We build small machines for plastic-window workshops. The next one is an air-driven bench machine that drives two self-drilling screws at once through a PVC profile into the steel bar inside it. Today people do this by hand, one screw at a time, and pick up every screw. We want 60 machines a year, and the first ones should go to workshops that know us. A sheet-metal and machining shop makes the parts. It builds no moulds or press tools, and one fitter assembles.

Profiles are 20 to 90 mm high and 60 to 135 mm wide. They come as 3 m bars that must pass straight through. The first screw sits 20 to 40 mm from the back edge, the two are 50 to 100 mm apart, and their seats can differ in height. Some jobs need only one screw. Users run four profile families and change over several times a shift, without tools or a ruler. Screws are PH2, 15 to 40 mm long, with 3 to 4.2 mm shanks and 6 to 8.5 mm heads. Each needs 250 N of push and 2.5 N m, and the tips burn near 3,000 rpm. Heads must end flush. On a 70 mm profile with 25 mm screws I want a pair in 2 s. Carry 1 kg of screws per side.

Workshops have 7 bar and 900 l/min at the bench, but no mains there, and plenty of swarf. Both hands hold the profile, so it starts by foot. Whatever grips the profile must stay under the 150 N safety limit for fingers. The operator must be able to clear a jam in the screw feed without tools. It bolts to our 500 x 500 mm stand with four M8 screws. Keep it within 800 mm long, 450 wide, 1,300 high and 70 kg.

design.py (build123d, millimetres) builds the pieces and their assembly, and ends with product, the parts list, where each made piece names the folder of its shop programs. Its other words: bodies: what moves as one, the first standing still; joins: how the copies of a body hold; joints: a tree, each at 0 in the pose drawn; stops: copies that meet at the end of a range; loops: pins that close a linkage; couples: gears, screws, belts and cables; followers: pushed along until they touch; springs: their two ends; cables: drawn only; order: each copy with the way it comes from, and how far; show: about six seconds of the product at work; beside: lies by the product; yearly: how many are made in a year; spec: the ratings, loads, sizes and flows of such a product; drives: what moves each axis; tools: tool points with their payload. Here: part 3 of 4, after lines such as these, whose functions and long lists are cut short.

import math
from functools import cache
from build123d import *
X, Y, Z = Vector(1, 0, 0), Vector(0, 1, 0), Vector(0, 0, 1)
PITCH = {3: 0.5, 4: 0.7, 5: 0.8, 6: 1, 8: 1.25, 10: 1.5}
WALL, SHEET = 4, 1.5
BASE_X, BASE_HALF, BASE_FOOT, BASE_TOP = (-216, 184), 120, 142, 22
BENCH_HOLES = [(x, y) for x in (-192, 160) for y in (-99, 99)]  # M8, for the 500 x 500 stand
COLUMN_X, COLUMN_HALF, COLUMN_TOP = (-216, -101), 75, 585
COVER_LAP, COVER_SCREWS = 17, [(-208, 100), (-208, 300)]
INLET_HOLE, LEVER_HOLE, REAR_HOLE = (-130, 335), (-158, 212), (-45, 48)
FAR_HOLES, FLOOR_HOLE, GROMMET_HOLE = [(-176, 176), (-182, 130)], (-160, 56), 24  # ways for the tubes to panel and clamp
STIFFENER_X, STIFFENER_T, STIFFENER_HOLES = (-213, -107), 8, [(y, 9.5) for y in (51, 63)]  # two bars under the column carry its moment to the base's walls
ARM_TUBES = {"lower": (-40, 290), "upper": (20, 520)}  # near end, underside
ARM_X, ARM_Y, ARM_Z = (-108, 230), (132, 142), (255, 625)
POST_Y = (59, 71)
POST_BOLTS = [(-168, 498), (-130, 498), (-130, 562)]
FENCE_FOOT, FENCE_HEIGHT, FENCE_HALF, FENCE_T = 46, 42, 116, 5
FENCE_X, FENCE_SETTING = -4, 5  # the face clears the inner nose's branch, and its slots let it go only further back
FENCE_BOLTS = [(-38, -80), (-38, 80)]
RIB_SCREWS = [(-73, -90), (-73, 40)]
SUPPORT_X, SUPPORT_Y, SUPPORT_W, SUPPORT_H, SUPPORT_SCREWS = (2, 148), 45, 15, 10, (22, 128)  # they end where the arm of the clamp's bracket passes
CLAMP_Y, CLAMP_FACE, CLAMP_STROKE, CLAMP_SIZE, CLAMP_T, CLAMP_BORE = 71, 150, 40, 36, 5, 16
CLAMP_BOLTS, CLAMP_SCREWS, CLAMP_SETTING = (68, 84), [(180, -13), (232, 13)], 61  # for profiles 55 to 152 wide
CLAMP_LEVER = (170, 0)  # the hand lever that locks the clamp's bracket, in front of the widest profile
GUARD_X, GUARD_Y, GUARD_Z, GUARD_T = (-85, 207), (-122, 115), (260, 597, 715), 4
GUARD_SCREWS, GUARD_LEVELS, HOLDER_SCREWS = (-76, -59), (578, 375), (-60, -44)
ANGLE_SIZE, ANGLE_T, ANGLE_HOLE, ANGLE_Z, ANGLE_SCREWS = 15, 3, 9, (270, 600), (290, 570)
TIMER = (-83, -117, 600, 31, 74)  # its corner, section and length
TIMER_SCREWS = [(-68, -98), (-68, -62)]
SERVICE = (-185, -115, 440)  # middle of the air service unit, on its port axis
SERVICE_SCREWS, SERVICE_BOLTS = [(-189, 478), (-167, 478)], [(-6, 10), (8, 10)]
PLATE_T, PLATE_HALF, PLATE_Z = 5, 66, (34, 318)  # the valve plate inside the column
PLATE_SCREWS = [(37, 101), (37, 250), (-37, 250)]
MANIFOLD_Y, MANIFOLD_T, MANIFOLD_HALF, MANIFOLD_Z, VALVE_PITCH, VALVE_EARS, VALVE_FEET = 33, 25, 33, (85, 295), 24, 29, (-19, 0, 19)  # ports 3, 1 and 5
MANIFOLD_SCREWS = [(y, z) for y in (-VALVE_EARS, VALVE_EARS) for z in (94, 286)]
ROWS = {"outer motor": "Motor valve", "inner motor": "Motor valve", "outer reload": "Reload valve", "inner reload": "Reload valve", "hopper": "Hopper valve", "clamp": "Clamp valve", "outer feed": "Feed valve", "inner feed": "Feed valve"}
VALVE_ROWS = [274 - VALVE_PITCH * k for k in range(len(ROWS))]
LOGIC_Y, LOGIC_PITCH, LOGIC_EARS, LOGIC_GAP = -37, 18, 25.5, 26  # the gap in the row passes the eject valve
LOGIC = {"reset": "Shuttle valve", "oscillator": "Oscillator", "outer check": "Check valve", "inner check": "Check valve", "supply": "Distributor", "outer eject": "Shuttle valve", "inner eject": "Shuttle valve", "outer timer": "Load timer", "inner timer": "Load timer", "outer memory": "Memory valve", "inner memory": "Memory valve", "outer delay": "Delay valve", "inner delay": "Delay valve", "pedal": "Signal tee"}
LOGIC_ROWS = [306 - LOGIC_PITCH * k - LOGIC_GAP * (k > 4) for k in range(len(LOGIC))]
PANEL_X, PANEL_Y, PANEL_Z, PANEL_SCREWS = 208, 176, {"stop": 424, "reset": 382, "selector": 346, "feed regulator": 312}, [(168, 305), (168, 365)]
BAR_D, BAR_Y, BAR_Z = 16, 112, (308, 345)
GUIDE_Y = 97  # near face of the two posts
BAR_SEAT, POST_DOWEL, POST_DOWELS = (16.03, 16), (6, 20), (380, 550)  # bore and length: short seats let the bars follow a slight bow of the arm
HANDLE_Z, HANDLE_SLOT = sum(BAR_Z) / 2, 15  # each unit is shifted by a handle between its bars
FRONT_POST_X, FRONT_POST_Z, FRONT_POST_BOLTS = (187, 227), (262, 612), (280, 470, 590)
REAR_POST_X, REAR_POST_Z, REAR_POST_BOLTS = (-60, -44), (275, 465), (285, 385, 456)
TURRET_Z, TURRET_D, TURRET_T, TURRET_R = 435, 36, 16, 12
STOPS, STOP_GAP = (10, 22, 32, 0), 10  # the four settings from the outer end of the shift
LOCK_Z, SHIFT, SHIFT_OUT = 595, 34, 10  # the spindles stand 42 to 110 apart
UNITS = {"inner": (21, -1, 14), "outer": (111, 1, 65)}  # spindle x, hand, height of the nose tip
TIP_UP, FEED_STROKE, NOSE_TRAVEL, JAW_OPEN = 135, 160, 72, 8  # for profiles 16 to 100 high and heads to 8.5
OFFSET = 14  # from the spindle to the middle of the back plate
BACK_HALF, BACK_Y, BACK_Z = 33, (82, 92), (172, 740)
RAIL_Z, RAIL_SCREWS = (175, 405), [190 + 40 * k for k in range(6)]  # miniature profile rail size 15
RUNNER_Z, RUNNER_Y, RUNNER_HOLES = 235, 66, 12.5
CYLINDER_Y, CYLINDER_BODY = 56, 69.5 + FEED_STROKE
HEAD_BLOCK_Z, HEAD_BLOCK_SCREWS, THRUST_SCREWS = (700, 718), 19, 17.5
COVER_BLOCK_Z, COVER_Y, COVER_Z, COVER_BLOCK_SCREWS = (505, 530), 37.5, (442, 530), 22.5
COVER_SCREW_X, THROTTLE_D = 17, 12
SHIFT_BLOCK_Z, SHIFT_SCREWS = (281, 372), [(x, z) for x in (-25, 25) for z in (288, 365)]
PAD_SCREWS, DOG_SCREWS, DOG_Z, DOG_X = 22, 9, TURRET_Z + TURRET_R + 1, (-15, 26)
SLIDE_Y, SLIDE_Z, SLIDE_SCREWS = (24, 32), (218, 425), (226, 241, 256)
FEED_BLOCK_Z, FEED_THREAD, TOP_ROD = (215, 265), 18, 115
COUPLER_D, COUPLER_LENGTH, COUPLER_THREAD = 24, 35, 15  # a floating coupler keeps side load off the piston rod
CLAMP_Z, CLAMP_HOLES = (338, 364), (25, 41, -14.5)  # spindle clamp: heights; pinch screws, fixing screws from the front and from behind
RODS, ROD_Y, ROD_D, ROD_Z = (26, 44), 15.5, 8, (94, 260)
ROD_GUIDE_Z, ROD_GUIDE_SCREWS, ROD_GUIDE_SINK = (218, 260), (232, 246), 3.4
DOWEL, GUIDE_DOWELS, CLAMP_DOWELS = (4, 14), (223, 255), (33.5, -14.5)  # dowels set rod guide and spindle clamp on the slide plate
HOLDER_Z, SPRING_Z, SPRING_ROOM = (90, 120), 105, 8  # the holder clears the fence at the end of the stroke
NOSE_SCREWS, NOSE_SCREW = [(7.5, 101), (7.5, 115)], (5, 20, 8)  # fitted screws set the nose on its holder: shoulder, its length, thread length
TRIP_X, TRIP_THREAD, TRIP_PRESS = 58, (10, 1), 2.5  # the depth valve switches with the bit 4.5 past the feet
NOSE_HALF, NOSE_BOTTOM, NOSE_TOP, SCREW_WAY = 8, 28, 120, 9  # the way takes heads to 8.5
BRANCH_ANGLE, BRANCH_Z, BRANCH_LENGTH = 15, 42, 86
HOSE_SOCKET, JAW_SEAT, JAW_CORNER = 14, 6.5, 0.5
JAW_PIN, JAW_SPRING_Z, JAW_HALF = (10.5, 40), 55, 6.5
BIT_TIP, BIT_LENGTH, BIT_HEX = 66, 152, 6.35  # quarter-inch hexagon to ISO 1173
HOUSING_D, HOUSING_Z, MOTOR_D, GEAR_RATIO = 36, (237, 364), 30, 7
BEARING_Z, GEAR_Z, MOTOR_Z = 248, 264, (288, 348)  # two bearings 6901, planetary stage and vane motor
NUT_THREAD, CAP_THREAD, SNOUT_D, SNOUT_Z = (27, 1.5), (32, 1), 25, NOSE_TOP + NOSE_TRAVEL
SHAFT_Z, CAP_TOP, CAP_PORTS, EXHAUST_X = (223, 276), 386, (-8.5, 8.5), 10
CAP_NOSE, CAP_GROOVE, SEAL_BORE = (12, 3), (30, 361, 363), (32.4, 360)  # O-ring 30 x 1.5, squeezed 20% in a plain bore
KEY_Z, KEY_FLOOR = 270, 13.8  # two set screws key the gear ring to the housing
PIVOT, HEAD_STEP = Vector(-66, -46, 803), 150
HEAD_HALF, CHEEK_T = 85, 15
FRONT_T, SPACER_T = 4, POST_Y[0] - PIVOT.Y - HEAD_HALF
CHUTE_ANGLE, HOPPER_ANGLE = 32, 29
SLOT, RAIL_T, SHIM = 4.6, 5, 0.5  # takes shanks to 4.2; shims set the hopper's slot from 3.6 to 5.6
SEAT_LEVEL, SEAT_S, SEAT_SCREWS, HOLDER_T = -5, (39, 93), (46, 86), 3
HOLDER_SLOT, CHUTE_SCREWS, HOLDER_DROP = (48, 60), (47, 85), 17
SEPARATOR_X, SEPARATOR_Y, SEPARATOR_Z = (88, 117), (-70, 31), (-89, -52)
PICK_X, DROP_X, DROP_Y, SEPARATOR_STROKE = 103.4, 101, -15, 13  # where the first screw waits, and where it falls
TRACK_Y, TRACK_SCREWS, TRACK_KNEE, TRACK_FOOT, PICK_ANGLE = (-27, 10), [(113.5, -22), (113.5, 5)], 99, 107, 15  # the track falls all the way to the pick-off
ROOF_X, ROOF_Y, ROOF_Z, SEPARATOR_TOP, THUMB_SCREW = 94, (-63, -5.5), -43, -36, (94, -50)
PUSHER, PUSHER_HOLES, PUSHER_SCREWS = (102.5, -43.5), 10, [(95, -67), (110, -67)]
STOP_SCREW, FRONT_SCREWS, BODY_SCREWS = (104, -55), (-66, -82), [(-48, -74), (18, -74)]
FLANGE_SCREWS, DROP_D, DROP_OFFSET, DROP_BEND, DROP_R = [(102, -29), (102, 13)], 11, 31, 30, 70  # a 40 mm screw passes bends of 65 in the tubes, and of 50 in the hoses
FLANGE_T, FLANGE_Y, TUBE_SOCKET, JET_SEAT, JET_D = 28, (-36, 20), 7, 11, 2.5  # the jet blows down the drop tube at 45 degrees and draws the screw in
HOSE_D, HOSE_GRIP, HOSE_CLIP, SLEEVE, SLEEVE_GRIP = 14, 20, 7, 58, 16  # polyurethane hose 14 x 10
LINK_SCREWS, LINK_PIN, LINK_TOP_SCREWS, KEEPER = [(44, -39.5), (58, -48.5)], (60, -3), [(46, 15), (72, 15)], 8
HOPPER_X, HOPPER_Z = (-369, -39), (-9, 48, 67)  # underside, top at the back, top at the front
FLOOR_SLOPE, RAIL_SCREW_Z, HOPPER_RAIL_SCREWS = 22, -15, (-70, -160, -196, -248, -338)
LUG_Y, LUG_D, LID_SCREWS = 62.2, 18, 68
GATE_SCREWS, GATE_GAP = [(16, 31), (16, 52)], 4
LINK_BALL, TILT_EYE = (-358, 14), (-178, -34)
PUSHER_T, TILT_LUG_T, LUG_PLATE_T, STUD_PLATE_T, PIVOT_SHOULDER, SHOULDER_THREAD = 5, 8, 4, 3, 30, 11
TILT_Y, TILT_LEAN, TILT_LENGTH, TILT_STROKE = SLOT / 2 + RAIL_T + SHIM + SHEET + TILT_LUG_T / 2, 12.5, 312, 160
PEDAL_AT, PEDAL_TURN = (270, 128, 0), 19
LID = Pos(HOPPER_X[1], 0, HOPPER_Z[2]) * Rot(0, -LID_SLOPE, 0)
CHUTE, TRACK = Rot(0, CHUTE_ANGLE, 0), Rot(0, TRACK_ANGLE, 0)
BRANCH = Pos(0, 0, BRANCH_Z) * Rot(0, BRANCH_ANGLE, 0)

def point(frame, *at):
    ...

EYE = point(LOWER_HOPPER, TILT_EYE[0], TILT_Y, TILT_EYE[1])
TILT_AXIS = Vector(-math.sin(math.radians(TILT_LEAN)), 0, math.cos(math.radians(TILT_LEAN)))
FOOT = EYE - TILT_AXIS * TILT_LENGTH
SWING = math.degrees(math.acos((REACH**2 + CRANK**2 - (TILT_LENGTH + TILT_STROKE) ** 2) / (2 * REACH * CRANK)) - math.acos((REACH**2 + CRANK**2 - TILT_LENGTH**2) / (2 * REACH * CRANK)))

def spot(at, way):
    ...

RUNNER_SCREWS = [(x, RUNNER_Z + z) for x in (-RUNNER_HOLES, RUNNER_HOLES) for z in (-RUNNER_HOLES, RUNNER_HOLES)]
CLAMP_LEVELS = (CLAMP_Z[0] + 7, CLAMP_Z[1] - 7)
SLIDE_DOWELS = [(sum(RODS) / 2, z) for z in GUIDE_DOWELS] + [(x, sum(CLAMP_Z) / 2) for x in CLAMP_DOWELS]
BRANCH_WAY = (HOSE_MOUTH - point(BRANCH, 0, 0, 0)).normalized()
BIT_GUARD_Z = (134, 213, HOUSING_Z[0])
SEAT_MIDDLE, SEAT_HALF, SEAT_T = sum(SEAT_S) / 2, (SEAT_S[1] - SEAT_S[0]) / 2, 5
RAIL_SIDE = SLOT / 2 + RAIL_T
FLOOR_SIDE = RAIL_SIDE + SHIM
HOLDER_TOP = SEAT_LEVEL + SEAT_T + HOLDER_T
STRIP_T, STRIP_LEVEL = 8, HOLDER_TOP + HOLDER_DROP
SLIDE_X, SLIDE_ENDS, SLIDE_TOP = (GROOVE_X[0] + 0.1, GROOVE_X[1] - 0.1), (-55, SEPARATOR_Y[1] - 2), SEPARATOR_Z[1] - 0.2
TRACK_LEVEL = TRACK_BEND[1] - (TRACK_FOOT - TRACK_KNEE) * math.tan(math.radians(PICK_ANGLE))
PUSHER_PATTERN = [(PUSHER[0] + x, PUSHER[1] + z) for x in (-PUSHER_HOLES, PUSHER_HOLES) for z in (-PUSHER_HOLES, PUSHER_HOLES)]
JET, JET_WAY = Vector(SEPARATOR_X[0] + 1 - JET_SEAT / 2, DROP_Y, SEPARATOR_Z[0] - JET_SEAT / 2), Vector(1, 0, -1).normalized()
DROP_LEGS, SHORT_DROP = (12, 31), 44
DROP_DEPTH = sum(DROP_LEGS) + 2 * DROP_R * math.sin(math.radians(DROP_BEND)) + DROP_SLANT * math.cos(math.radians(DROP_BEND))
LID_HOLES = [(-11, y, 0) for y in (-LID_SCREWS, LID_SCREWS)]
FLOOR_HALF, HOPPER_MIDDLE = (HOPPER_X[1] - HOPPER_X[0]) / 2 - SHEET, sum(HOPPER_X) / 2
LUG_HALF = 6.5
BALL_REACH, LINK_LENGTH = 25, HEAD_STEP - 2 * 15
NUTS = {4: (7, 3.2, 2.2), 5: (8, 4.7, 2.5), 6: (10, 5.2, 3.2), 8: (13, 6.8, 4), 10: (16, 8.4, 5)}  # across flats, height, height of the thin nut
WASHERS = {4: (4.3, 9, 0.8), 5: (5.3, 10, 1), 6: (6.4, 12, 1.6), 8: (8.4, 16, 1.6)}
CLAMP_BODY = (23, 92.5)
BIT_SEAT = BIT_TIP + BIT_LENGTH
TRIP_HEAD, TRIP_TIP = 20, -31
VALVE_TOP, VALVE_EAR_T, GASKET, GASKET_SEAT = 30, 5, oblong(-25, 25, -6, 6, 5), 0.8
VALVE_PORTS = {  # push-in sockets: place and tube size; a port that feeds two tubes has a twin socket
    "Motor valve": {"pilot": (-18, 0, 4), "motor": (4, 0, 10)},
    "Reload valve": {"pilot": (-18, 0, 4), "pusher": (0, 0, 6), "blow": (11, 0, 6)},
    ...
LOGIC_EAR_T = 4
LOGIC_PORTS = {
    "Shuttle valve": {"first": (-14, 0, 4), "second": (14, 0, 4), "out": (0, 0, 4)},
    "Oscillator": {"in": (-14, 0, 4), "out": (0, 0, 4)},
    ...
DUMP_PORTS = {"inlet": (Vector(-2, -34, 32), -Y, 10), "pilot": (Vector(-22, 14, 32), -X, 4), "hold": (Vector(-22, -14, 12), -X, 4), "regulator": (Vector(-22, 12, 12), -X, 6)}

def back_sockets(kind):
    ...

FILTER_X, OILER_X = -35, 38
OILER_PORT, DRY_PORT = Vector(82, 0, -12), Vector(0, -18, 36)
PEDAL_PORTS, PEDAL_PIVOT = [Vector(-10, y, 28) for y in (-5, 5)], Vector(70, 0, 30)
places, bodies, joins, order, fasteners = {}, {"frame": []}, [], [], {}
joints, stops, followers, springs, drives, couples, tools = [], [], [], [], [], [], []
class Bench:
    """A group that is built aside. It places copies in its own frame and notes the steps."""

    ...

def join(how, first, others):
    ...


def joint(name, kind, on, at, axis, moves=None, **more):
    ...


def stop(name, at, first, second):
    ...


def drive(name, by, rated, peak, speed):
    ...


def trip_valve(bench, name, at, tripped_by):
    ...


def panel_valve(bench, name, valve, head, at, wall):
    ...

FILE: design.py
def build_frame(m):
    base, under = m.put("Base"), BASE_TOP - WALL
    join("weld", base, m.each("Base boss", [(x, y, under) for x, y in BENCH_HOLES], -Z))
    join("weld", base, m.each("Weld nut M8", [(x, y, under) for x, y in FENCE_BOLTS + [CLAMP_LEVER]], -Z))
    join("weld", base, m.each("Weld nut M6", [(x, CLAMP_Y, under) for x in CLAMP_BOLTS], -Z))
    for x in STIFFENER_X:
        join("weld", base, [m.put("Base stiffener", Pos(x, 0, 0), -Z, 25)])
    column = m.put("Column", way=Z)
    join("weld", base, [column])  # MIG fillets
    tubes = [m.put(f"{which.title()} arm tube", Pos(COLUMN_X[1], y, z), X) for which, (y, z) in ARM_TUBES.items()]
    arm = m.put("Arm plate", way=Y)
    join("weld", column, tubes)
    join("weld", arm, tubes)
    for tube, at in zip(tubes, ARM_TUBES.values()):
        join("press", tube, [m.put("Tube plug", Pos(COLUMN_X[1], *at), -Y, 20)])
    m.put("Base rib", Pos(0, 0, BASE_TOP), Z)
    m.fit("Cap screw", (6, 12), [(x, y, under) for x, y in RIB_SCREWS], -Z)
    m.put("Fence", Pos(FENCE_X, 0, BASE_TOP), Z)
    m.fit("Washer", 8, [(x, y, BASE_TOP + FENCE_T) for x, y in FENCE_BOLTS], Z)
    m.fit("Cap screw", (8, 20), [(x, y, BASE_TOP + FENCE_T + WASHERS[8][2]) for x, y in FENCE_BOLTS], Z)
    for y in (-SUPPORT_Y, SUPPORT_Y):
        m.put("Profile support", Pos(0, y, BASE_TOP), Z)
        m.fit("Countersunk screw", (5, 20), [(x, y, BASE_TOP + SUPPORT_H) for x in SUPPORT_SCREWS], Z)
        m.fit("Nut", 5, [(x, y, under) for x in SUPPORT_SCREWS], -Z)


CLAMP = Pos(CLAMP_FACE, CLAMP_Y, BASE_TOP + CLAMP_T + CLAMP_SIZE / 2)


def build_clamp(m):
    m.put("Clamp bracket", Pos(0, CLAMP_Y, BASE_TOP), Z)
    m.fit("Button screw", (6, 16), [(x, CLAMP_Y, BASE_TOP + CLAMP_T) for x in CLAMP_BOLTS], Z)  # they only touch the bracket and guide it
    lever_at = Vector(*CLAMP_LEVER, BASE_TOP + CLAMP_T)
    m.fit("Washer", 8, [lever_at], Z)
    m.put("Clamp lever", Pos(lever_at + Z * WASHERS[8][2]), Z, 35)
    c = Bench("clamp cylinder", CLAMP, "clamp")
    pair = c.step([c.copy("Clamp cylinder", body="frame"), c.copy("Clamp piston")])
    c.put("Clamp pad", way=-X)
    c.fit("Cap screw", (4, 12), [(6, y, 0) for y in (-10, 10)], -X)
    m.take(c, Z, 50)
    m.fit("Cap screw", (4, 40), [(x, CLAMP_Y + y, BASE_TOP + CLAMP_T + CLAMP_SIZE) for x, y in CLAMP_SCREWS], Z)
    joint("clamp", "slide", "frame", CLAMP.position, -X, range=[0, CLAMP_STROKE], after={"outer feed": UNITS["outer"][2] - TIP_UP})
    for end in (0, CLAMP_STROKE):
        stop("clamp", end, *pair)
    drive("clamp", pair, 127, 141, 80)  # 16 bore at 6.3 bar, and at the full 7: it cannot pass 150 N


PLATE = Pos(COLUMN_X[1] - WALL, 0, 0)
MANIFOLD = PLATE * Pos(-PLATE_T, MANIFOLD_Y, 0)
DUMP = MANIFOLD * Pos(-MANIFOLD_T / 2, 0, MANIFOLD_Z[1])
ZONE = MANIFOLD * spot((-MANIFOLD_T / 2, 0, MANIFOLD_Z[0]), -Z)
EJECT = Plane((LEVER_HOLE[0], -COLUMN_HALF, LEVER_HOLE[1]), x_dir=(-0.18, 0, -1), z_dir=-Y).location
PANEL = {name: Plane((PANEL_X, PANEL_Y, z), x_dir=Y, z_dir=X).location for name, z in PANEL_Z.items()}
VALVES = {row: Plane(point(MANIFOLD, -MANIFOLD_T, 0, z), x_dir=Y, z_dir=-X).location for row, z in zip(ROWS, VALVE_ROWS)}
VALVES |= {row: Plane(point(PLATE, -PLATE_T, LOGIC_Y, z), x_dir=Y, z_dir=-X).location for row, z in zip(LOGIC, LOGIC_ROWS)}


def build_valve_plate():
    g = Bench("manifold")
    g.put("Manifold", MANIFOLD)
    g.put("Dump valve", DUMP, Z)
    g.put("Zone fitting", ZONE, -Z)
    g.each("Silencer", [point(MANIFOLD, -MANIFOLD_T / 2, y, MANIFOLD_Z[0]) for y in VALVE_FEET[::2]], -Z)
    g.step([g.copy("Valve gasket", VALVES[row]) for row in ROWS], -X, 10)
    g.step([g.copy(kind, VALVES[row]) for row, kind in ROWS.items()], -X, 20)
    g.fit("Cap screw", (3, 12), [point(VALVES[row], s * VALVE_EARS, 0, VALVE_EAR_T) for row in ROWS for s in (-1, 1)], -X)
    v = Bench("valve plate")
    v.put("Valve plate", PLATE)
    v.take(g, -X, 20)
    v.fit("Countersunk screw", (4, 12), [point(PLATE, 0, MANIFOLD_Y + y, z) for y, z in MANIFOLD_SCREWS], X)
    v.step([v.copy(kind, VALVES[row]) for row, kind in LOGIC.items()], -X, 20)
    v.fit("Cap screw", (3, 8), [point(VALVES[row], s * LOGIC_EARS, 0, LOGIC_EAR_T) for row in LOGIC for s in (-1, 1)], -X)
    return v


def build_controls(m):
    m.each("Wall grommet", [(*FLOOR_HOLE, BASE_TOP)], Z, 10)
    m.take(build_valve_plate(), -X, 130)
    m.fit("Button screw", (5, 8), [(COLUMN_X[1], y, z) for y, z in PLATE_SCREWS], X)
    pair = panel_valve(m, "eject lever", "Eject valve", "Eject lever", EJECT, WALL)
    joint("eject lever", "hinge", "frame", EJECT.position, Y, range=[-60, 0], holds_by=pair)  # springs, detents and end stops of the panel valves are inside them
    m.each("Wall grommet", [(INLET_HOLE[0], -COLUMN_HALF, INLET_HOLE[1])], -Y, 10)
    m.each("Wall grommet", [(x, COLUMN_HALF, z) for x, z in FAR_HOLES], Y, 10)
    p = Bench("control panel")
    p.put("Control panel")
    for name in ("stop", "reset"):
        pair = panel_valve(p, f"{name} button", f"{name.title()} valve", f"{name.title()} button", PANEL[name], HOLDER_T)
        joint(f"{name} button", "slide", "frame", PANEL[name].position, -X, range=[0, 4], holds_by=pair)
        for end in (0, 4):
            stop(f"{name} button", end, *pair)
    for name, swing in (("selector", 45), ("feed regulator", 720)):
        pair = panel_valve(p, f"{name} knob", name.capitalize(), f"{name.capitalize()} knob", PANEL[name], HOLDER_T)
        joint(f"{name} knob", "hinge", "frame", PANEL[name].position, X, range=[-swing, swing], holds_by=pair)
    return p


def build_spindle(side_name, frame):
    """Air motor, gear and output shaft in their housing."""
    feed, turning, rotor = (f"{side_name} {part}" for part in ("feed", "spindle", "rotor"))
    s, shaft = Bench(f"{side_name} air spindle", frame, feed), Bench(f"{side_name} output shaft", frame, turning)
    housing, axle = s.put("Spindle housing"), shaft.put("Spindle shaft")
    for z in (BEARING_Z, BEARING_Z + 6):
        inner, _ = shaft.step([shaft.copy("Bearing inner ring", Pos(0, 0, z)), shaft.copy("Bearing outer ring", Pos(0, 0, z), feed)], Z, 35)
        join("press", axle, [inner])
    holder = shaft.put("Bit holder", way=-Z)
    magnet = shaft.put("Bit magnet", Pos(0, 0, BIT_SEAT), -Z)
    join("press", holder, [magnet])
    s.take(shaft, -Z, 50)
    s.put("Spindle snout", way=-Z, travel=70)
    motor = s.step([s.copy("Motor stator"), s.copy("Motor rotor", body=rotor), s.copy("Gear ring"), s.copy("Planet carrier", body=turning), *[s.copy("Motor vane", Rot(0, 0, 72 * k), rotor) for k in range(5)]], Z, 115)
    for way in (Y, -Y):
        s.fit("Set screw", (3, 4), [Z * KEY_Z + way * (KEY_FLOOR + 4)], way)
    cap = Bench(f"{side_name} inlet cap", frame, feed)
    cap.put("Inlet cap")
    cap.put("Cap seal", Pos(0, 0, sum(CAP_GROOVE[1:]) / 2), -Z, 20)
    s.take(cap, Z, 25)
    s.each("Push-in fitting", [(CAP_PORTS[0], 0, CAP_TOP)], Z)
    s.each("Silencer", [(CAP_PORTS[1], 0, CAP_TOP)], Z)
    join("magnet", magnet, [s.put("Bit", way=-Z, body=turning)])
    joint(turning, "hinge", feed, s.at(0, 0, BEARING_Z), -Z)
    joint(rotor, "hinge", feed, s.at(0, 0, MOTOR_Z[0]), -Z)
    couples.append({"follows": rotor, "drive": turning, "ratio": GEAR_RATIO, "between": [motor[1], motor[3]], "unit": True})
    drive(turning, motor[:2], 3.0, 5.8, 2500 * 6)  # 400 W at half the free speed of 2,500 rpm
    tools.append({"on": f"Bit-{len(places['Bit'])}", "at": s.at(0, 0, BIT_TIP), "payload_kg": 0.005})
    return s, housing


def build_nose(side_name, hand, frame):
    """The sprung nose with its jaws, rods and depth screw."""
    name, turn = f"{side_name} nose", Rot(0, 0, 90 - 90 * hand)
    n = Bench(name, frame, name)
    nose = n.put("Nose", turn)
    branch = turn * BRANCH
    stub = n.put("Nose tube", branch * Pos(0, 0, BRANCH_LENGTH - HOSE_SOCKET), point(turn, *BRANCH_WAY), 20)
    join("glue", nose, [stub])  # retaining compound, after the nose is hardened
    end = n.put("Hose end", branch * Pos(0, 0, BRANCH_LENGTH + 1), point(turn, *BRANCH_WAY), 25)
    join("press", stub, [end])
    join("crimp", end, [n.put("Hose clip", branch * Pos(0, 0, BRANCH_LENGTH + (HOSE_GRIP - HOSE_CLIP) / 2), point(turn, *BRANCH_WAY), 25)])
    for s, which in ((1, "far"), (-1, "near")):
        jaw_name = f"{side_name} {which} jaw"
        spring = n.each("Jaw spring", [(0, s * (NOSE_HALF - 2), JAW_SPRING_Z)], Y * s, 10)[0]
        jaw = n.put("Jaw", Rot(0, 0, 90 - 90 * s), Y * s, 20, jaw_name)
        join("press", nose, n.each("Jaw pin", [(-10, s * JAW_PIN[0], JAW_PIN[1])], X, path=[X * hand * -24]))
        joint(jaw_name, "hinge", name, n.at(0, s * JAW_PIN[0], JAW_PIN[1]), X * s, range=[0, JAW_OPEN])
        followers.append({"joint": jaw_name, "between": [jaw, f"Bit-{len(places['Bit'])}"], "toward": -1})
        springs.append({"copy": spring, "from": [name, n.at(0, s * (NOSE_HALF - 2), JAW_SPRING_Z)], "to": [jaw_name, n.at(0, s * 13.5, JAW_SPRING_Z)]})
    h = Bench(f"{side_name} nose holder", frame, name)
    h.put(f"{side_name.title()} nose holder")
    h.each("Nose rod", [(hand * x, ROD_Y, ROD_Z[0]) for x in RODS], Z)
    h.fit("Countersunk screw", (4, 14), [(hand * x, ROD_Y, HOLDER_Z[0]) for x in RODS], -Z)
    top = ROD_GUIDE_Z[1] + TRIP_TIP - NOSE_TRAVEL + TRIP_PRESS
    trip = h.each("Stop stud", [(hand * TRIP_X, ROD_Y, top)], Z, 55)[0]
    h.fit("Nut", 5, [(hand * TRIP_X, ROD_Y, HOLDER_Z[1])], Z, path=[Z * 50])
    for x in RODS:
        spring = h.each("Nose spring", [(hand * x, ROD_Y, SPRING_Z)], Z, 165)[0]
        springs.append({"copy": spring, "from": [name, h.at(hand * x, ROD_Y, SPRING_Z)], "to": [f"{side_name} feed", h.at(hand * x, ROD_Y, ROD_GUIDE_Z[0])]})
    n.take(h, Y, 30)
    n.each("Nose screw", [(hand * x, -NOSE_HALF, z) for x, z in NOSE_SCREWS], -Y, 32)
    return n, nose, trip


def build_unit(side_name):
    x, hand, tip = UNITS[side_name]
    shift, feed, nose_name = (f"{side_name} {part}" for part in ("shift", "feed", "nose"))
    middle, turn, down = x + hand * OFFSET, Rot(0, 0, 90 - 90 * hand), TIP_UP - tip
    u = Bench(f"{side_name} unit", Pos(middle, 0, 0), shift)
    near, far = BACK_Y
    u.put("Back plate")
    rail = u.step([u.copy("Profile rail"), u.copy("Rail runner", Pos(0, 0, tip), feed)], -Y)
    u.fit("Countersunk screw", (4, 16), [(0, far, z) for z in RAIL_SCREWS], Y)
    b = Bench(f"{side_name} shift block", u.frame, shift)
    shift_block = b.put("Shift block")
    for way in (X, -X):
        join("press", shift_block, b.each("Bar bush", [Vector(0, BAR_Y, z) + way * (BACK_HALF - 20.5) for z in BAR_Z], way))
    u.take(b, Y, 30)
    u.fit("Cap screw", (5, 20), [(px, near, z) for px, z in SHIFT_SCREWS], -Y)
    pad = u.put("Lock pad", way=Y)
    u.fit("Cap screw", (5, 20), [(s * PAD_SCREWS, near, LOCK_Z) for s in (-1, 1)], -Y)
    dog = u.put("Stop dog", way=Y)
    u.fit("Cap screw", (4, 16), [(s * DOG_SCREWS, near, DOG_Z) for s in (-1, 1)], -Y)
    u.put("Feed block", Pos(0, 0, tip), -Y, body=feed)
    u.fit("Cap screw", (3, 16), [(px, RUNNER_Y - 12, tip + z) for px, z in RUNNER_SCREWS], -Y, feed, [Y * -45])
    top_rod = u.each("Top trip rod", [(-hand * COVER_BLOCK_SCREWS, CYLINDER_Y, COVER_BLOCK_Z[1] + TRIP_TIP + TRIP_PRESS - down)], Z, 30, feed)[0]
    u.fit("Nut", 5, [(-hand * COVER_BLOCK_SCREWS, CYLINDER_Y, tip + FEED_BLOCK_Z[1])], Z, feed, [Z * TOP_ROD])

    c, shoulder = Bench(f"{side_name} feed cylinder", u.frame, shift), Pos(0, CYLINDER_Y, HEAD_BLOCK_Z[0])
    cylinder = c.step([c.copy("Feed cylinder", shoulder * turn), c.copy("Feed piston", Pos(0, 0, -down) * shoulder, feed)])
    c.put("Cylinder block", way=Z)
    c.put("Rod nut", Pos(0, CYLINDER_Y, tip + FEED_BLOCK_Z[1] + COUPLER_LENGTH), -Z, 25, feed)
    c.put("Rod coupler", Pos(0, CYLINDER_Y, tip + FEED_BLOCK_Z[1]), -Z, 20, feed)
    u.take(c, Z, 25)
    u.fit("Cap screw", (6, 25), [(s * HEAD_BLOCK_SCREWS, far, sum(HEAD_BLOCK_Z) / 2) for s in (-1, 1)], Y)
    u.put("Thrust bar", way=Z)
    u.fit("Button screw", (5, 12), [(s * THRUST_SCREWS, near - WALL, HEAD_BLOCK_Z[1] + 10) for s in (-1, 1)], -Y)
    u.put("Cover block", Pos(0, 0, sum(COVER_BLOCK_Z) / 2) * Rot(0, 90 - 90 * hand, 0), -Y, 50)
    u.fit("Cap screw", (5, 20), [(s * COVER_BLOCK_SCREWS, far, sum(COVER_BLOCK_Z) / 2) for s in (-1, 1)], Y)
    u.put("Throttle", Pos(hand * COVER_BLOCK_SCREWS, CYLINDER_Y, COVER_BLOCK_Z[1]), Z, 55)
    trip_valve(u, f"{side_name} top", Pos(-hand * COVER_BLOCK_SCREWS, CYLINDER_Y, COVER_BLOCK_Z[1]) * Rot(0, 0, 90), top_rod)
    u.put("Slide cover", way=-Y, travel=50)
    u.fit("Button screw", (4, 8), [(s * COVER_SCREW_X, COVER_Y, sum(COVER_BLOCK_Z) / 2) for s in (-1, 1)], -Y)

    f, face = Bench(f"{side_name} slide", Pos(x, 0, tip), feed), SLIDE_Y[0]
    f.steps = u.steps
    p = Bench(f"{side_name} slide plate", f.frame, feed)
    plate = p.put("Slide plate", Pos(0, sum(SLIDE_Y) / 2, 0) * turn)
    join("press", plate, p.each("Slide dowel", [(hand * px, face + DOWEL[1] / 2, z) for px, z in SLIDE_DOWELS], -Y, 12))
    clamp = p.put("Spindle clamp", Pos(0, 0, sum(CLAMP_Z) / 2) * Rot(0, 90 - 90 * hand, 0), -Y)
    p.fit("Cap screw", (5, 20), [(hand * CLAMP_HOLES[1], 12, z) for z in CLAMP_LEVELS], -Y)
    p.fit("Button screw", (4, 14), [(hand * CLAMP_HOLES[2], SLIDE_Y[1], z) for z in CLAMP_LEVELS], Y)
    f.take(p, -Y)
    f.fit("Cap screw", (5, 20), [(hand * OFFSET, face, z) for z in SLIDE_SCREWS], -Y)
    g = Bench(f"{side_name} rod guide", f.frame, feed)
    guide = g.put(f"{side_name.title()} rod guide")
    for z, way in ((ROD_GUIDE_Z[0] + 15, -Z), (ROD_GUIDE_Z[1] - 15, Z)):
        bushes = g.each("Rod bush", [(hand * px, ROD_Y, z) for px in RODS], way, 20)
        join("press", guide, bushes)
    f.take(g, -Y, 40)
    f.fit("Cap screw", (4, 20), [(hand * sum(RODS) / 2, NOSE_HALF + ROD_GUIDE_SINK, z) for z in ROD_GUIDE_SCREWS], -Y)
    spindle, housing = build_spindle(side_name, f.frame * turn)
    f.take(spindle, Z, 320)
    f.fit("Cap screw", (5, 25), [(hand * CLAMP_HOLES[0], -12, z) for z in CLAMP_LEVELS], -Y)
    join("clamp", clamp, [housing])
    shield = Rot(0, 0, 90 - 70 * hand)
    f.put("Bit guard", shield, -Z, 180)
    f.fit("Set screw", (4, 5), [point(shield, -SNOUT_D / 2 - 5, 0, sum(BIT_GUARD_Z[1:]) / 2)], point(shield, -1, 0, 0))
    nose, body, trip = build_nose(side_name, hand, f.frame)
    f.take(nose, -Z, 70)
    keeper = f.each("Rod washer", [(hand * px, ROD_Y, ROD_Z[1]) for px in RODS], Z, 10, nose_name)
    f.fit("Button screw", (4, 10), [(hand * px, ROD_Y, ROD_Z[1] + 1) for px in RODS], Z, nose_name)
    trip_valve(f, f"{side_name} depth", Pos(hand * TRIP_X, ROD_Y, ROD_GUIDE_Z[1]), trip)
    joint(shift, "slide", "frame", (middle, BAR_Y, BAR_Z[0]), X * hand, range=[SHIFT_OUT - SHIFT, SHIFT_OUT], after={f"{side_name} lock": 180, f"{side_name} turret": 90}, holds_by=[pad, "Arm plate-1"])
    joint(feed, "slide", shift, (middle, CYLINDER_Y, tip + RUNNER_Z), -Z, range=[-down, FEED_STROKE - down])
    for end in (-down, FEED_STROKE - down):
        stop(feed, end, *cylinder)
    drive(feed, cylinder, 247, 295, 300)  # 25 bore at 6 bar, lifting and pressing
    joint(nose_name, "slide", feed, f.at(hand * RODS[0], ROD_Y, ROD_GUIDE_Z[0]), Z, range=[0, NOSE_TRAVEL])
    stop(nose_name, 0, keeper[0], guide)
    stop(nose_name, NOSE_TRAVEL, body, f"Spindle snout-{len(places['Spindle snout'])}")
    return u, dog


def build_lock(m, side_name):
    x, hand, _ = UNITS[side_name]
    shift, lock, lever_at = f"{side_name} shift", f"{side_name} lock", Vector(x + hand * OFFSET, ARM_Y[1], LOCK_Z)
    m.each("Shift handle", [(lever_at.X, ARM_Y[0] - 3, HANDLE_Z)], Y, 30, shift)
    washer = m.fit("Washer", 8, [lever_at], Y, shift)[0]
    lever = m.put("Lock lever", Plane(lever_at + Y * WASHERS[8][2], x_dir=-Z, z_dir=Y).location, Y, 35, lock)
    joint(lock, "screw", shift, lever_at, Y, pitch=PITCH[8], range=[0, 15 * 360], comes_out=True)  # half a turn frees the unit
    stop(lock, 0, lever, washer)
    stop(shift, SHIFT_OUT - SHIFT, lever, "Arm plate-1")

def build_post(side_name):
    """A post of the cross guide with its four-position stop."""
    outer = side_name == "outer"
    name, way = f"{side_name} turret", -X if outer else X
    p, seat = Bench(f"{side_name} post"), Vector(FRONT_POST_X[0] if outer else REAR_POST_X[1], BAR_Y, TURRET_Z)
    post = p.put("Front post" if outer else "Rear post")
    if outer:
        join("press", post, p.each("Post dowel", [(sum(FRONT_POST_X) / 2, ARM_Y[0] - 0.6 * POST_DOWEL[1], z) for z in POST_DOWELS], Y, 16))
    ball_at = seat - Z * TURRET_R - way * math.sqrt(3**2 - 2.5**2)
    spring = p.each("Detent spring", [seat - Z * TURRET_R - way * 14], way, 20)[0]
    ball = p.each("Detent ball", [ball_at], way, 10, f"{side_name} detent")[0]
    t = Bench(name, Plane(seat, x_dir=Z, z_dir=way).location, name)
    turret, screws = t.put("Stop turret"), []
    for at, setting in zip(PolarLocations(TURRET_R, 4), STOPS):
        reach = STOP_GAP + setting
        tip = at.position + Z * (TURRET_T + reach)
        screws += t.each("Stop stud", [tip], Z, 55) if setting == max(STOPS) else t.fit("Set screw", (5, round(reach + 9, -1)), [tip], Z)
        t.fit("Thin nut", 5, [at.position + Z * (TURRET_T - 0.2)], Z, path=[Z * (reach + 5)])
    p.take(t, way, 20)
    p.each("Turret screw", [seat + way * TURRET_T], way, 70)
    joint(name, "hinge", "frame", seat, way, after={f"{side_name} lock": 180, f"{side_name} shift": SHIFT_OUT - SHIFT}, holds_by=[ball, turret])
    joint(f"{side_name} detent", "slide", "frame", ball_at, -way, range=[0, 1.5])
    followers.append({"joint": f"{side_name} detent", "between": [ball, turret], "toward": -1})
    springs.append({"copy": spring, "from": ["frame", seat - Z * TURRET_R - way * 14], "to": [f"{side_name} detent", ball_at - way * 2]})
    return p, screws[-1]


def build_cross_guide(m, panel):
    """Posts, bars and units go together on the bench, so the bars line the posts up before the guide is bolted to the arm."""
    g, posts, units = Bench("cross guide"), {name: build_post(name) for name in UNITS}, {name: build_unit(name) for name in UNITS}
    g.take(posts["outer"][0])
    g.each("Cross bar", [(REAR_POST_X[0], BAR_Y, z) for z in BAR_Z], X, path=[X * -50])
    for side_name, travel in (("outer", 230), ("inner", 110)):
        g.take(units[side_name][0], -X, travel)
        stop(f"{side_name} shift", SHIFT_OUT, units[side_name][1], posts[side_name][1])
    g.take(posts["inner"][0], -X, 70)
    g.fit("Set screw", (5, 6), [(span[1] - 8, BAR_Y - BAR_D / 2 - 6, z) for span in (REAR_POST_X, FRONT_POST_X) for z in BAR_Z], -Y)
    m.take(g, [Y * -12, Z * 20, Y * -80])
    for span, bolts, size in ((FRONT_POST_X, FRONT_POST_BOLTS, (8, 25)), (REAR_POST_X, REAR_POST_BOLTS, (6, 20))):
        m.fit("Cap screw", size, [(sum(span) / 2, ARM_Y[1], z) for z in bolts], Y)
    for side_name in UNITS:
        build_lock(m, side_name)
    m.take(panel, Y, 40)
    m.fit("Cap screw", (6, 12), [(x, ARM_Y[1] + HOLDER_T, z) for x, z in PANEL_SCREWS], Y)


LEVELS = {"lower": Pos(PIVOT), "upper": Pos(PIVOT + Z * HEAD_STEP)}
DROP = Vector(DROP_X, DROP_Y, SEPARATOR_Z[0] - FLANGE_T + TUBE_SOCKET)
DROP_ENDS = {"lower": DROP - Z * SHORT_DROP, "upper": DROP + Vector(DROP_OFFSET, 0, -DROP_DEPTH)}
PUSHER_AT = Plane((PUSHER[0], SEPARATOR_Y[1] + PUSHER_T, PUSHER[1]), x_dir=X, z_dir=-Y).location
BLOW_AT = Plane(JET, x_dir=Y, z_dir=-JET_WAY).location


def build_separator(level):
    name, frame = f"{level} separator", LEVELS[level]
    s, c = Bench(name, frame), Bench(f"{level} pusher", frame)
    s.put("Separator body")
    pair = c.step([c.copy("Pusher cylinder", PUSHER_AT), c.copy("Pusher piston", PUSHER_AT, name)])
    c.put("Pusher plate", way=-Y)
    c.fit("Countersunk screw", (3, 10), [(x, SEPARATOR_Y[1], z) for x, z in PUSHER_PATTERN], -Y)
    s.take(c, Y, 20)
    s.fit("Cap screw", (4, 12), [(x, SEPARATOR_Y[1] + PUSHER_T, z) for x, z in PUSHER_SCREWS], Y)
    slide = s.put("Separator slide", way=Z, body=name)
    s.fit("Cap screw", (3, 10), [(PUSHER[0], SLIDE_ENDS[1] - 5, PUSHER[1])], -Y, name)
    s.put("Track plate", way=Z)
    s.fit("Cap screw", (3, 10), [(x, y, TRACK_LEVEL) for x, y in TRACK_SCREWS], Z)
    s.put("Separator cover", way=Z)
    s.each("Cover screw", [(*THUMB_SCREW, SEPARATOR_TOP)], Z)
    d = Bench(f"{level} drop tube", frame)
    flange, tube = d.put("Drop flange"), d.put(f"{level.title()} drop tube", Pos(DROP), -Z, 15)
    join("solder", flange, [tube])  # silver brazed by torch
    d.put("Blow elbow", BLOW_AT, -JET_WAY, 10)
    s.take(d, -Z, 20)
    s.fit("Cap screw", (4, 35), [(x, y, SEPARATOR_Z[0] - FLANGE_T) for x, y in FLANGE_SCREWS], -Z)
    join("press", tube, [s.put("Hose sleeve", Pos(DROP_ENDS[level] - Z * (SLEEVE - SLEEVE_GRIP)), -Z, 25)])
    s.put("Front plate", way=X)
    s.fit("Button screw", (5, 12), [(SEPARATOR_X[1] + FRONT_T, y, z) for y, z in BODY_SCREWS], X)
    joint(name, "slide", "frame", s.at(PUSHER[0], 0, PUSHER[1]), -Y, range=[0, SEPARATOR_STROKE])
    stop(name, 0, *pair)
    drive(name, pair, 95, 108, 100)  # 16 bore at 6 bar, less its spring
    return s, slide


def build_feeder(level):
    frame = LEVELS[level]
    f, slide = build_separator(level)
    edge = HEAD_HALF - CHEEK_T / 2
    for s, which in ((-1, "near"), (1, "far")):
        f.put(f"{level.title()} {which} cheek", Pos(0, s * edge, 0), Y * s)
        f.fit("Button screw", (5, 12), [(SEPARATOR_X[1] + FRONT_T, s * edge, z) for z in FRONT_SCREWS], X)
    k = Bench(f"{level} stop screw", frame)
    screw = k.fit("Cap screw", (6, 35), [(STOP_SCREW[0], SLIDE_ENDS[0] - SEPARATOR_STROKE - 35, STOP_SCREW[1])], -Y)[0]
    k.fit("Nut", 6, [(STOP_SCREW[0], -HEAD_HALF, STOP_SCREW[1])], -Y, path=[Y * 30])
    f.take(k, -Y, 40)
    stop(f"{level} separator", SEPARATOR_STROKE, slide, screw)
    c = Bench(f"{level} chute", frame * CHUTE)
    c.steps = f.steps
    for s in (-1, 1):
        turn = Pos(SEAT_MIDDLE, 0, 0) * Rot(0, 0, 90 + 90 * s)
        c.put("Chute seat", Pos(0, 0, SEAT_LEVEL) * turn, Y * s, 80)
        c.fit("Countersunk screw", (4, 12), [(along, s * edge, SEAT_LEVEL + SEAT_T) for along in SEAT_SCREWS], Z)
        r = Bench(f"{level} {'near' if s < 0 else 'far'} chute rail", c.frame)
        r.put("Rail holder", Pos(0, s * RAIL_SIDE, HOLDER_TOP) * turn)
        r.put("Chute rail", Pos(0, s * (RAIL_SIDE - RAIL_T / 2), 0) * CHUTE.inverse() * TRACK, Y * -s)
        r.fit("Washer", 4, [(along, s * (RAIL_SIDE + HOLDER_T), HOLDER_TOP - HOLDER_DROP) for along in CHUTE_SCREWS], Y * s)
        r.fit("Button screw", (4, 8), [(along, s * (RAIL_SIDE + HOLDER_T + WASHERS[4][2]), HOLDER_TOP - HOLDER_DROP) for along in CHUTE_SCREWS], Y * s)
        c.take(r, point(CHUTE.inverse(), 0, 0, 1), 50)
        if s > 0:
            h = Bench(f"{level} head strip", c.frame)
            h.put("Rail holder", Pos(SEAT_MIDDLE, RAIL_SIDE, HOLDER_TOP) * Rot(180, 0, 0))
            h.put("Head strip", CHUTE.inverse(), -Y)
            h.fit("Washer", 4, [(along, RAIL_SIDE - STRIP_T, STRIP_LEVEL) for along in CHUTE_SCREWS], -Y)
            h.fit("Cap screw", (4, 16), [(along, RAIL_SIDE - STRIP_T - WASHERS[4][2], STRIP_LEVEL) for along in CHUTE_SCREWS], -Y)
            h.fit("Nut", 4, [(along, RAIL_SIDE + HOLDER_T, STRIP_LEVEL) for along in CHUTE_SCREWS], Y)
            c.take(h, point(CHUTE.inverse(), 0, 0, 1), 40)
        c.fit("Cap screw", (5, 12 if s > 0 else 8), [(SEAT_MIDDLE, s * y, HOLDER_TOP + HOLDER_T * (s > 0)) for y in HOLDER_SLOT], Z)
    return f


def build_hopper(level):
    name = f"{level} hopper"
    h = Bench(name, LEVELS[level] * Rot(0, -HOPPER_ANGLE, 0), name)
    face, walls, down = HOPPER_X[1], [h.put("Hopper front wall")], point(LID, 0, 0, -1) - LID.position
    join("press", walls[0], h.each("Clinch nut M4", [point(LID, x, y, -SHEET) for x, y, _ in LID_HOLES], down, 90))
    walls.append(h.put("Hopper rear wall", way=Y))
    join("weld", walls[0], walls[1:])  # TIG, stitched
    for s in (-1, 1):
        join("weld", h.put("Hopper floor", Pos(HOPPER_MIDDLE, 0, 0) * Rot(0, 0, 90 - 90 * s), -Z, 100), walls)
        join("weld", walls[0], [h.put("Lug plate", Pos(face - SHEET - LUG_PLATE_T / 2, 0, 0) * Rot(0, 0, 90 - 90 * s), -Z)])
    join("weld", walls[0], [h.put("Stud plate", Pos(LINK_BALL[0], SHEET - HEAD_HALF, LINK_BALL[1]), -Z)])
    for s in (-1, 1):
        h.put("Rail shim", Pos(HOPPER_MIDDLE, 0, 0) * Rot(0, 0, 90 - 90 * s), -Z)
        h.put("Hopper rail", Pos(0, s * (RAIL_SIDE - RAIL_T / 2), 0), -Z)
        lugged = HOPPER_RAIL_SCREWS[1:3] if s > 0 and level == "lower" else ()
        h.fit("Button screw", (4, 6), [(x, s * (FLOOR_SIDE + SHEET), RAIL_SCREW_Z) for x in HOPPER_RAIL_SCREWS if x not in lugged], Y * s)
        if lugged:
            h.put("Tilt lug", way=-Z)
            h.fit("Cap screw", (4, 14), [(x, TILT_Y + TILT_LUG_T / 2, RAIL_SCREW_Z) for x in lugged], Y)
        lug = h.put("Hopper lug", Plane((0, s * LUG_Y, 0), x_dir=Z * -s, z_dir=X).location, X)
        join("press", lug, h.each("Pivot bush", [(0, s * (LUG_Y + LUG_HALF), 0)], Y * s, 16))
        h.fit("Cap screw", (8, 16), [(face - SHEET - LUG_PLATE_T, s * LUG_Y, 0)], -X)
    h.put("Hopper gate", way=X)
    h.each("Gate washer", [(face + HOLDER_T, y, z) for y, z in GATE_SCREWS], X)
    h.fit("Button screw", (5, 12), [(face + HOLDER_T + 1.2, y, z) for y, z in GATE_SCREWS], X)
    h.fit("Nut", 5, [(face - SHEET, y, z) for y, z in GATE_SCREWS], -X)
    h.put("Hopper lid", LID, -down, 20)
    h.each("Lid screw", [point(LID, x, y, 3) for x, y, _ in LID_HOLES], -down, 14)
    return h


def build_head(m):
    m.put("Head post", way=-Y, travel=30)
    m.fit("Cap screw", (8, 16), [(x, COLUMN_HALF, z) for x, z in POST_BOLTS], Y)
    g = Bench("feeder head", LEVELS["lower"])
    g.take(build_feeder("lower"))
    g.put("Link plate", Pos(0, -HEAD_HALF, 0), -Y)
    out = -HEAD_HALF - CHEEK_T
    g.fit("Cap screw", (6, 20), [(LINK_SCREWS[0][0], out + 7, LINK_SCREWS[0][1])], -Y)
    g.fit("Cap screw", (6, 30), [(LINK_SCREWS[1][0], out, LINK_SCREWS[1][1])], -Y)
    g.take(build_feeder("upper"), Z, 170)
    g.put("Head pin", Plane((LINK_PIN[0], out, LINK_PIN[1]), x_dir=X, z_dir=-Y).location, -Y)
    g.fit("Cap screw", (3, 10), [(LINK_PIN[0] + KEEPER + 1, out - 4, LINK_PIN[1])], -Y)
    g.fit("Washer", 6, [(x, CHEEK_T - HEAD_HALF, z) for x, z in LINK_TOP_SCREWS], Y)
    g.fit("Cap screw", (6, 25), [(x, CHEEK_T - HEAD_HALF + WASHERS[6][2], z) for x, z in LINK_TOP_SCREWS], Y)
    m.put("Link spacer", LEVELS["lower"] * Pos(0, HEAD_HALF, 0), -Y)
    m.take(g, -Y, 160)
    m.fit("Cap screw", (6, 45), [(PIVOT.X + x, POST_Y[1], PIVOT.Z + z) for x, z in LINK_SCREWS + LINK_TOP_SCREWS], Y)


TILT = Pos(FOOT) * Rot(0, -TILT_LEAN, 0)


def build_tilt(m):
    t = Bench("tilt cylinder", TILT, "tilt rod")
    pair = t.step([t.copy("Tilt cylinder", body="tilt barrel"), t.copy("Tilt piston")])
    t.fit("Thin nut", 8, [(0, 0, TILT_LENGTH - 36)], Z)
    t.put("Clevis", Pos(0, 0, TILT_LENGTH), Z)
    for piece, s in (("Foot pin", -1), ("Foot spacer", 1)):
        t.put(piece, spot((0, s * (COLUMN_HALF - WALL) - FOOT.Y, 0), Y * -s), Y * s, 40, "frame")
    m.take(t, -X, 160)
    for s in (-1, 1):
        m.fit("Cap screw", (6, 16), [(FOOT.X, s * COLUMN_HALF, FOOT.Z)], Y * s)
    balls = {}
    for level, frame in LEVELS.items():
        h = build_hopper(level)
        m.take(h, h.way(-X) + (TILT_AXIS if level == "lower" else Z) * 0.6, 60)
        for s in (-1, 1):
            m.each("Pivot screw", [point(frame, 0, s * HEAD_HALF, 0)], Y * s, 45)
            m.fit("Washer", 6, [point(frame, 0, s * (HEAD_HALF - PIVOT_SHOULDER), 0)], Y * -s)
            m.fit("Nut", 6, [point(frame, 0, s * (HEAD_HALF - PIVOT_SHOULDER - WASHERS[6][2]), 0)], Y * -s)
        joint(f"{level} tilt", "hinge", "frame", frame.position, Y, f"{level} hopper", range=[0, round(SWING, 2)])
        tools.append({"on": f"Hopper floor-{len(places['Hopper floor'])}", "at": h.at(HOPPER_X[0] + 50, 30, 30), "payload_kg": 1.0})
        balls[level] = h.at(LINK_BALL[0], -HEAD_HALF - 11, LINK_BALL[1])
    m.each("Clevis pin", [EYE - Y * 8], -Y, 24, "tilt rod")
    m.put("E-clip", Plane(EYE + Y * 8.18, x_dir=X, z_dir=Y).location, -X, 15, "tilt rod")
    link = Bench("link", body="link")
    link.put("Link rod", Pos((balls["lower"] + balls["upper"]) / 2))
    for level, way in (("lower", -Z), ("upper", Z)):
        at = Plane(balls[level], x_dir=-way, z_dir=-Y).location
        link.fit("Thin nut", 6, [balls[level] - way * (BALL_REACH + NUTS[6][2])], way)
        link.step([link.copy("Ball socket", at), link.copy("Ball stud", at, f"{level} hopper")], way, 20)
    m.take(link, -Y, 30)
    for level, at in balls.items():
        m.fit("Nut", 6, [at + Y * (11 + SHEET + STUD_PLATE_T)], Y, f"{level} hopper", [Y * 12, h.way(Z * -50)])
    joint("link", "hinge", "lower hopper", balls["lower"], Y)
    joint("tilt barrel", "hinge", "frame", FOOT, Y)
    joint("tilt rod", "slide", "tilt barrel", EYE, TILT_AXIS, range=[0, TILT_STROKE])
    for end in (0, TILT_STROKE):
        stop("tilt rod", end, *pair)
    drive("lower tilt", pair, 24, 30, 25)  # 20 bore at 6 bar, on a lever of 161 or more
    return [{"between": ["link", "upper hopper"], "at": balls["upper"], "axis": Y, "type": "ball"}, {"between": ["tilt rod", "lower hopper"], "at": EYE, "axis": Y}]


PEDAL = Pos(PEDAL_AT) * Rot(0, 0, PEDAL_TURN)


def build_outside(m):
    c = Bench("column cover")
    c.put("Column cover")
    c.each("Rear grommet", [(COLUMN_X[0] - 2 * SHEET, *REAR_HOLE)], -X, 10)
    m.take(c, -X, 30)
    for s in (-1, 1):
        m.fit("Button screw", (4, 6), [(x, s * (COLUMN_HALF + SHEET), z) for x, z in COVER_SCREWS], Y * s)
    a = Bench("service unit", Pos(SERVICE))
    parts = [a.copy("Service unit"), a.copy("Regulator knob", Pos(FILTER_X, 0, 36)), a.copy("Sight dome", Pos(OILER_X, 0, 22))]
    parts += [a.copy("Bowl", Pos(x, 0, -32)) for x in (FILTER_X, OILER_X)]
    parts += [a.copy(piece, Plane((FILTER_X, y, -6), x_dir=X, z_dir=-Y).location) for piece, y in (("Gauge", -20), ("Gauge dial", -41))]
    a.step(parts)
    a.each("Inlet nipple", [(FILTER_X - 20, 0, 0)], -X)
    m.put("Service bracket", a.frame, -Y)
    m.fit("Button screw", (4, 8), [(x, -COLUMN_HALF - 3, z) for x, z in SERVICE_SCREWS], -Y)
    m.take(a, -Y, 40)
    m.fit("Cap screw", (4, 45), [a.at(x, -15, z) for x, z in SERVICE_BOLTS], -Y)
    for piece, z in zip(("Timer holder", "Guard holder"), GUARD_LEVELS):
        b = Bench(piece.lower(), Pos(0, 0, z))
        join("press", b.put(piece), b.each("Clinch nut M5", [(x, GUARD_Y[0] + GUARD_T + HOLDER_T, 0) for x in GUARD_SCREWS], Y, 10))
        m.take(b, -Y, 100)
        m.fit("Button screw", (4, 8), [(COLUMN_X[1] + HOLDER_T, y, z - 14) for y in HOLDER_SCREWS], X)
    m.step([m.copy("Run-on timer", Pos(TIMER[:3])), m.copy("Timer cover", Pos(TIMER[:3]))], -Y, 90)
    m.fit("Cap screw", (4, 10), [(x, y, TIMER[2] - HOLDER_T) for x, y in TIMER_SCREWS], -Z)
    corner = GUARD_X[1] - GUARD_T
    m.put("Guard angle", Pos(corner, GUIDE_Y, 0) * Rot(0, 0, 180), -Y)
    m.fit("Button screw", (5, 12), [(corner - ANGLE_HOLE, GUIDE_Y - ANGLE_T, z) for z in ANGLE_SCREWS], -Y)
    m.put("Guard", way=-Y, travel=260)
    m.fit("Washer", 5, [(x, GUARD_Y[0], z) for x in GUARD_SCREWS for z in GUARD_LEVELS], -Y)
    m.fit("Button screw", (5, 12), [(x, GUARD_Y[0] - WASHERS[5][2], z) for x in GUARD_SCREWS for z in GUARD_LEVELS], -Y)
    m.fit("Washer", 5, [(GUARD_X[1], GUIDE_Y - ANGLE_HOLE, z + 20) for z in ANGLE_SCREWS], X)
    m.fit("Button screw", (5, 16), [(GUARD_X[1] + WASHERS[5][2], GUIDE_Y - ANGLE_HOLE, z + 20) for z in ANGLE_SCREWS], X)
    m.fit("Nut", 5, [(corner - ANGLE_T, GUIDE_Y - ANGLE_HOLE, z + 20) for z in ANGLE_SCREWS], -X)
    pedal = m.step([m.copy("Pedal valve", PEDAL), m.copy("Pedal hood", PEDAL), m.copy("Pedal treadle", PEDAL, "treadle")], Z, 150)
    joint("treadle", "hinge", "frame", point(PEDAL, *PEDAL_PIVOT), point(PEDAL, 0, 1, 0) - PEDAL.position, range=[0, 10.5], holds_by=[pedal[2], pedal[0]])  # it keeps no setting: a spring in its valve lifts it
    stop("treadle", 10.5, pedal[2], pedal[0])


machine = Bench("machine")
machine.steps = order
build_frame(machine)
build_clamp(machine)
build_cross_guide(machine, build_controls(machine))
build_head(machine)
loops = build_tilt(machine)
build_outside(machine)

# Air lines. The machine has no electrics: drive and control both run on air at 7 bar, 900 l/min.
#   Oiled rail, 6.3 bar, 10 mm: service unit > dump valve > manifold; dump valve > feed regulator > the feed valves' zone (6 mm).
#   Pilot rail, dry, 4 mm: service unit > distributor > pedal, reset, eject, top and depth valves, load timers.
#   Reset button, or the dump valve's own outlet > shuttle > stop valve > dump valve's pilot. The stop button drops the dump valve, so
#     motors, feeds, clamp and hoppers lose their air, and the check valves hold the slides. Releasing it starts nothing: the reset
#     button must be held while the dump valve fills the rail slowly.
#   Pedal > signal tee > clamp valve (shuts), run-on timer, and selector > the delay valve of one unit or both.
#   For its first 0.5 s a delay valve gives "early", then "late". The memory valve passes "early" while its nose is empty, and "late"
#     while it is loaded. So the screw is blown in only after the profile has been laid in, and never a second one.
#   "Early", or the eject lever > shuttle > load timer (0.3 s) > reload valve > pusher (metered in) and blow elbow (6 mm each); it sets the memory.
#   "Late" > feed valve and motor valve, both with spring return: slide and motor run only while the pedal is held.
#     Feed valve > feed cylinder (2 x 6 mm, both metered out); motor valve > air motor (10 mm, 400 W).
#   Depth valve > memory back to empty: the slide lifts and the motor stops, and nothing restarts until the pedal is pressed anew.
#   Inner top valve > outer top valve > clamp valve (opens), whose pedal side is the stronger: the work stays clamped until the pedal
#     is free and both slides are up.
#   Run-on timer > oscillator > hopper valve > tilt cylinder (2 x 6 mm).
# With no work under it a nose stands on the bench, or the outer one on the clamp's bracket if that is set far in, within the slack of its hose, until the pedal is let go.

cables, BLACK_TUBE, YELLOW_TUBE = [], "black plastic", "#dcd95a plastic"


def tube(d, start, way, end, finish=BLACK_TUBE):
    """start and end: sockets as (body, mouth, outward). way: points on the frame, or [body, point]."""
    stations = [start[:2], *[p if isinstance(p, list) else ("frame", p) for p in way], end[:2]]
    line = [Vector(p) for _, p in stations]
    between = [((b - a).normalized() * (c - b).length + (c - b).normalized() * (b - a).length).normalized() for a, b, c in zip(line, line[1:], line[2:])]
    cables.append({"d": d, "finish": finish, "through": [[body, p, heading] for (body, _), p, heading in zip(stations, line, [start[2], *between, -end[2]])]})


def socket(frame, at, way, body="frame"):
    return body, point(frame, *at), point(frame, *way) - frame.position


def valve(row, port):
    x, y, _ = (VALVE_PORTS | LOGIC_PORTS)[(ROWS | LOGIC)[row]][port]
    return socket(VALVES[row], (x, y, VALVE_TOP), Z)


def dump(port):
    return socket(DUMP, *DUMP_PORTS[port][:2])


def back_socket(frame, kind, k):
    return socket(frame, back_sockets(kind)[k], -Z)


def patch(start, end, out=0, d=4):
    """A loop between two sockets on the valve plate; out: how far it stands behind its neighbours."""
    a, b, r = start[1], end[1], 4 * d
    x, way = min(a.X, b.X) - r - out, Vector(0, b.Y - a.Y, b.Z - a.Z).normalized()
    turns = [Vector(x, p.Y, p.Z) + way * r * s for p, s in ((a, 1), (b, -1))]
    turns = turns if (turns[1] - turns[0]).dot(way) > r else [(turns[0] + turns[1]) / 2]
    cables.append({"d": d, "finish": BLACK_TUBE, "through": [list(start), *[["frame", p, way] for p in turns], [*end[:2], -end[2]]]})


def lane(trunk, a, b, flat_on=Y):
    """One tube's place in a bundle: a across the bundle's plane, b within it."""
    line, out = [Vector(p) for p in trunk], []
    for before, here, after in zip(line[:1] + line, line, line[1:] + line[-1:]):
        along = (after - before).normalized()
        across = (flat_on - along * flat_on.dot(along)).normalized()
        out.append(here + across * a + along.cross(across) * b)
    return out


def riser(start, x):
    """Where a tube has turned up, in front of the valves."""
    return [Vector(x, start[1].Y, start[1].Z + start[1].X - x + more) for more in (0, 15)]


def moving(body, points):
    return [[body, p] for p in points]


TOP_TRUNK = [(-185, 25, 380), (-172, 25, 520), (-181, 28, 590), (-176, 42, 655), (-140, 80, 725), (-70, 92, 790)]
ARCH = [(37, 90, 806), (123, 76, 772), (175, 52, 672), (176, 48, 597)]
SHORT_TRUNK = [(-175, 38, 380), (-150, 38, 520), (-136, 36, 586), (-92, 32, 614)]
SIDE_TRUNK, REGULATOR_TRUNK = ([(x, COLUMN_HALF + s * 13, z) for s in (-1, 1)] for x, z in FAR_HOLES)
SIDE_TRUNK += [(-160, 125, 180), (-105, 156, 200), (20, 170, 270), (120, 176, 280)]
REGULATOR_TRUNK += [(-166, 125, 138), (-105, 156, 184), (20, 170, 256), (110, 176, 266)]
CLAMP_TRUNK = [(FLOOR_HOLE[0] - 18, FLOOR_HOLE[1], 50), (*FLOOR_HOLE, 20), (FLOOR_HOLE[0] + 26, 57, 9.5), (STIFFENER_X[1], 57, 9.5), (20, 57, 8), (BASE_X[1], 57, 8), (240, 74, 10), (262, 112, 22)]
PEDAL_COIL = [(-206, *REAR_HOLE), (-224, *REAR_HOLE), (-243, -78, 40), (-208, -128, 34), (-161, -178, 32), (-75, -190, 32), (20, -142, 36), (66, -52, 38), (72, 22, 38), (30, 140, 36), (-102, 168, 28), (-235, 110, 28), (-258, 0, 28), (-222, -78, 29), (-164, -116, 30), (-77, -130, 34), (4, -126, 62), (68, -62, 50), (142, 10, 56), (196, 70, 80), (226, 108, 56)]
INLET = Vector(INLET_HOLE[0], -COLUMN_HALF, INLET_HOLE[1])


def tie(stretch, r, d=2.5, finish="white plastic"):
    ring = spot(stretch[1], Vector(stretch[2]) - Vector(stretch[0]))
    stations = [socket(ring * Rot(0, 0, angle), (r, 0, 0), Y) for angle in range(0, 361, 90)]
    cables.append({"d": d, "finish": finish, "through": [list(station) for station in stations]})


def to_panel(start, k, name, kind, n):
    """Signal tube k of the seven that run to the panel."""
    end, place = back_socket(PANEL[name], kind, n), Rot(0, 0, 60 * k) * Pos(4.4 * (k < 6), 0, 0)
    (a, b, _), (x, z) = place.position, FAR_HOLES[0]
    bend = Vector(x - 6 + b, (start[1].Y + COLUMN_HALF) / 2 - 20, (start[1].Z + z) / 2)
    rise = [(150 + b, PANEL_Y + a, 310), (156 + b / 2, end[1].Y, end[1].Z - 22)]
    tube(4, start, [bend, *lane(SIDE_TRUNK, a, b, Z), *rise[end[1].Z < 360 :]], end)


def run_supply():
    service = Pos(SERVICE)
    tube(10, socket(service, OILER_PORT, -Z), [(-112, -115, 386), INLET + Vector(2, -14, 1), INLET + Vector(2, 4, -1)], dump("inlet"))
    loop = [(-194, -163, 466), (-209, -168, 425), (-220, -150, 345), (-190, -135, 283), (-152, -120, 292), INLET + Vector(-5.5, -18, -3), INLET + Vector(-5.5, 10, 0), (-165, -52, 325), (-172, -54, 270)]
    tube(4, socket(service, DRY_PORT, -Y), loop, valve("supply", "inlet"))
    to_panel(valve("supply", "reset"), 0, "reset", "Reset valve", 0)
    to_panel(valve("reset", "first"), 1, "reset", "Reset valve", 1)
    patch(dump("hold"), valve("reset", "second"))
    to_panel(valve("reset", "out"), 2, "stop", "Stop valve", 0)
    to_panel(dump("pilot"), 3, "stop", "Stop valve", 1)
    for k, (start, way) in enumerate(((dump("regulator"), [(-190, 48, 280), (-200, 36, 165)]), (socket(ZONE, (0, 0, 14), Z), [(-150, 24, 46), (-184, 20, 80), (-184, 34, 116)]))):
        tube(6, start, way + lane(REGULATOR_TRUNK, 3.3 - 6.6 * k, 0, Z), back_socket(PANEL["feed regulator"], "Feed regulator", k))
    for k, start in enumerate((valve("supply", "eject"), valve("inner eject", "first"), valve("outer eject", "first"))):
        tube(4, start, [(-166 - 6 * k, -24, start[1].Z), (-164 - 4 * k, -16, (start[1].Z + LEVER_HOLE[1]) / 2)], back_socket(EJECT, "Eject valve", k))
    ends = [socket(PEDAL, p, -X) for p in PEDAL_PORTS]
    tube(4, valve("supply", "pedal"), [(-184, -56, 205), (-186, -50, 80), *lane(PEDAL_COIL, 2.1, 0, Z)], ends[0], YELLOW_TUBE)
    tube(4, valve("pedal", "pedal"), lane(PEDAL_COIL, -2.1, 0, Z), ends[1])
    to_panel(valve("pedal", "selector"), 4, "selector", "Selector", 0)


def run_clamp():
    for k, (port, x) in enumerate((("open", CLAMP_BODY[0] + 18), ("shut", CLAMP_BODY[1] - 22))):
        start = valve("clamp", port)
        tube(6, start, [(-194, start[1].Y + 6, 126), *lane(CLAMP_TRUNK, 12 * k - 6, 0), (CLAMP_FACE + x + 20 - 6 * k, 134, 42)], socket(CLAMP, (x, CLAMP_SIZE / 2 + 9.5, 0), Y))
    patch(valve("pedal", "clamp"), valve("clamp", "pedal"), 12)
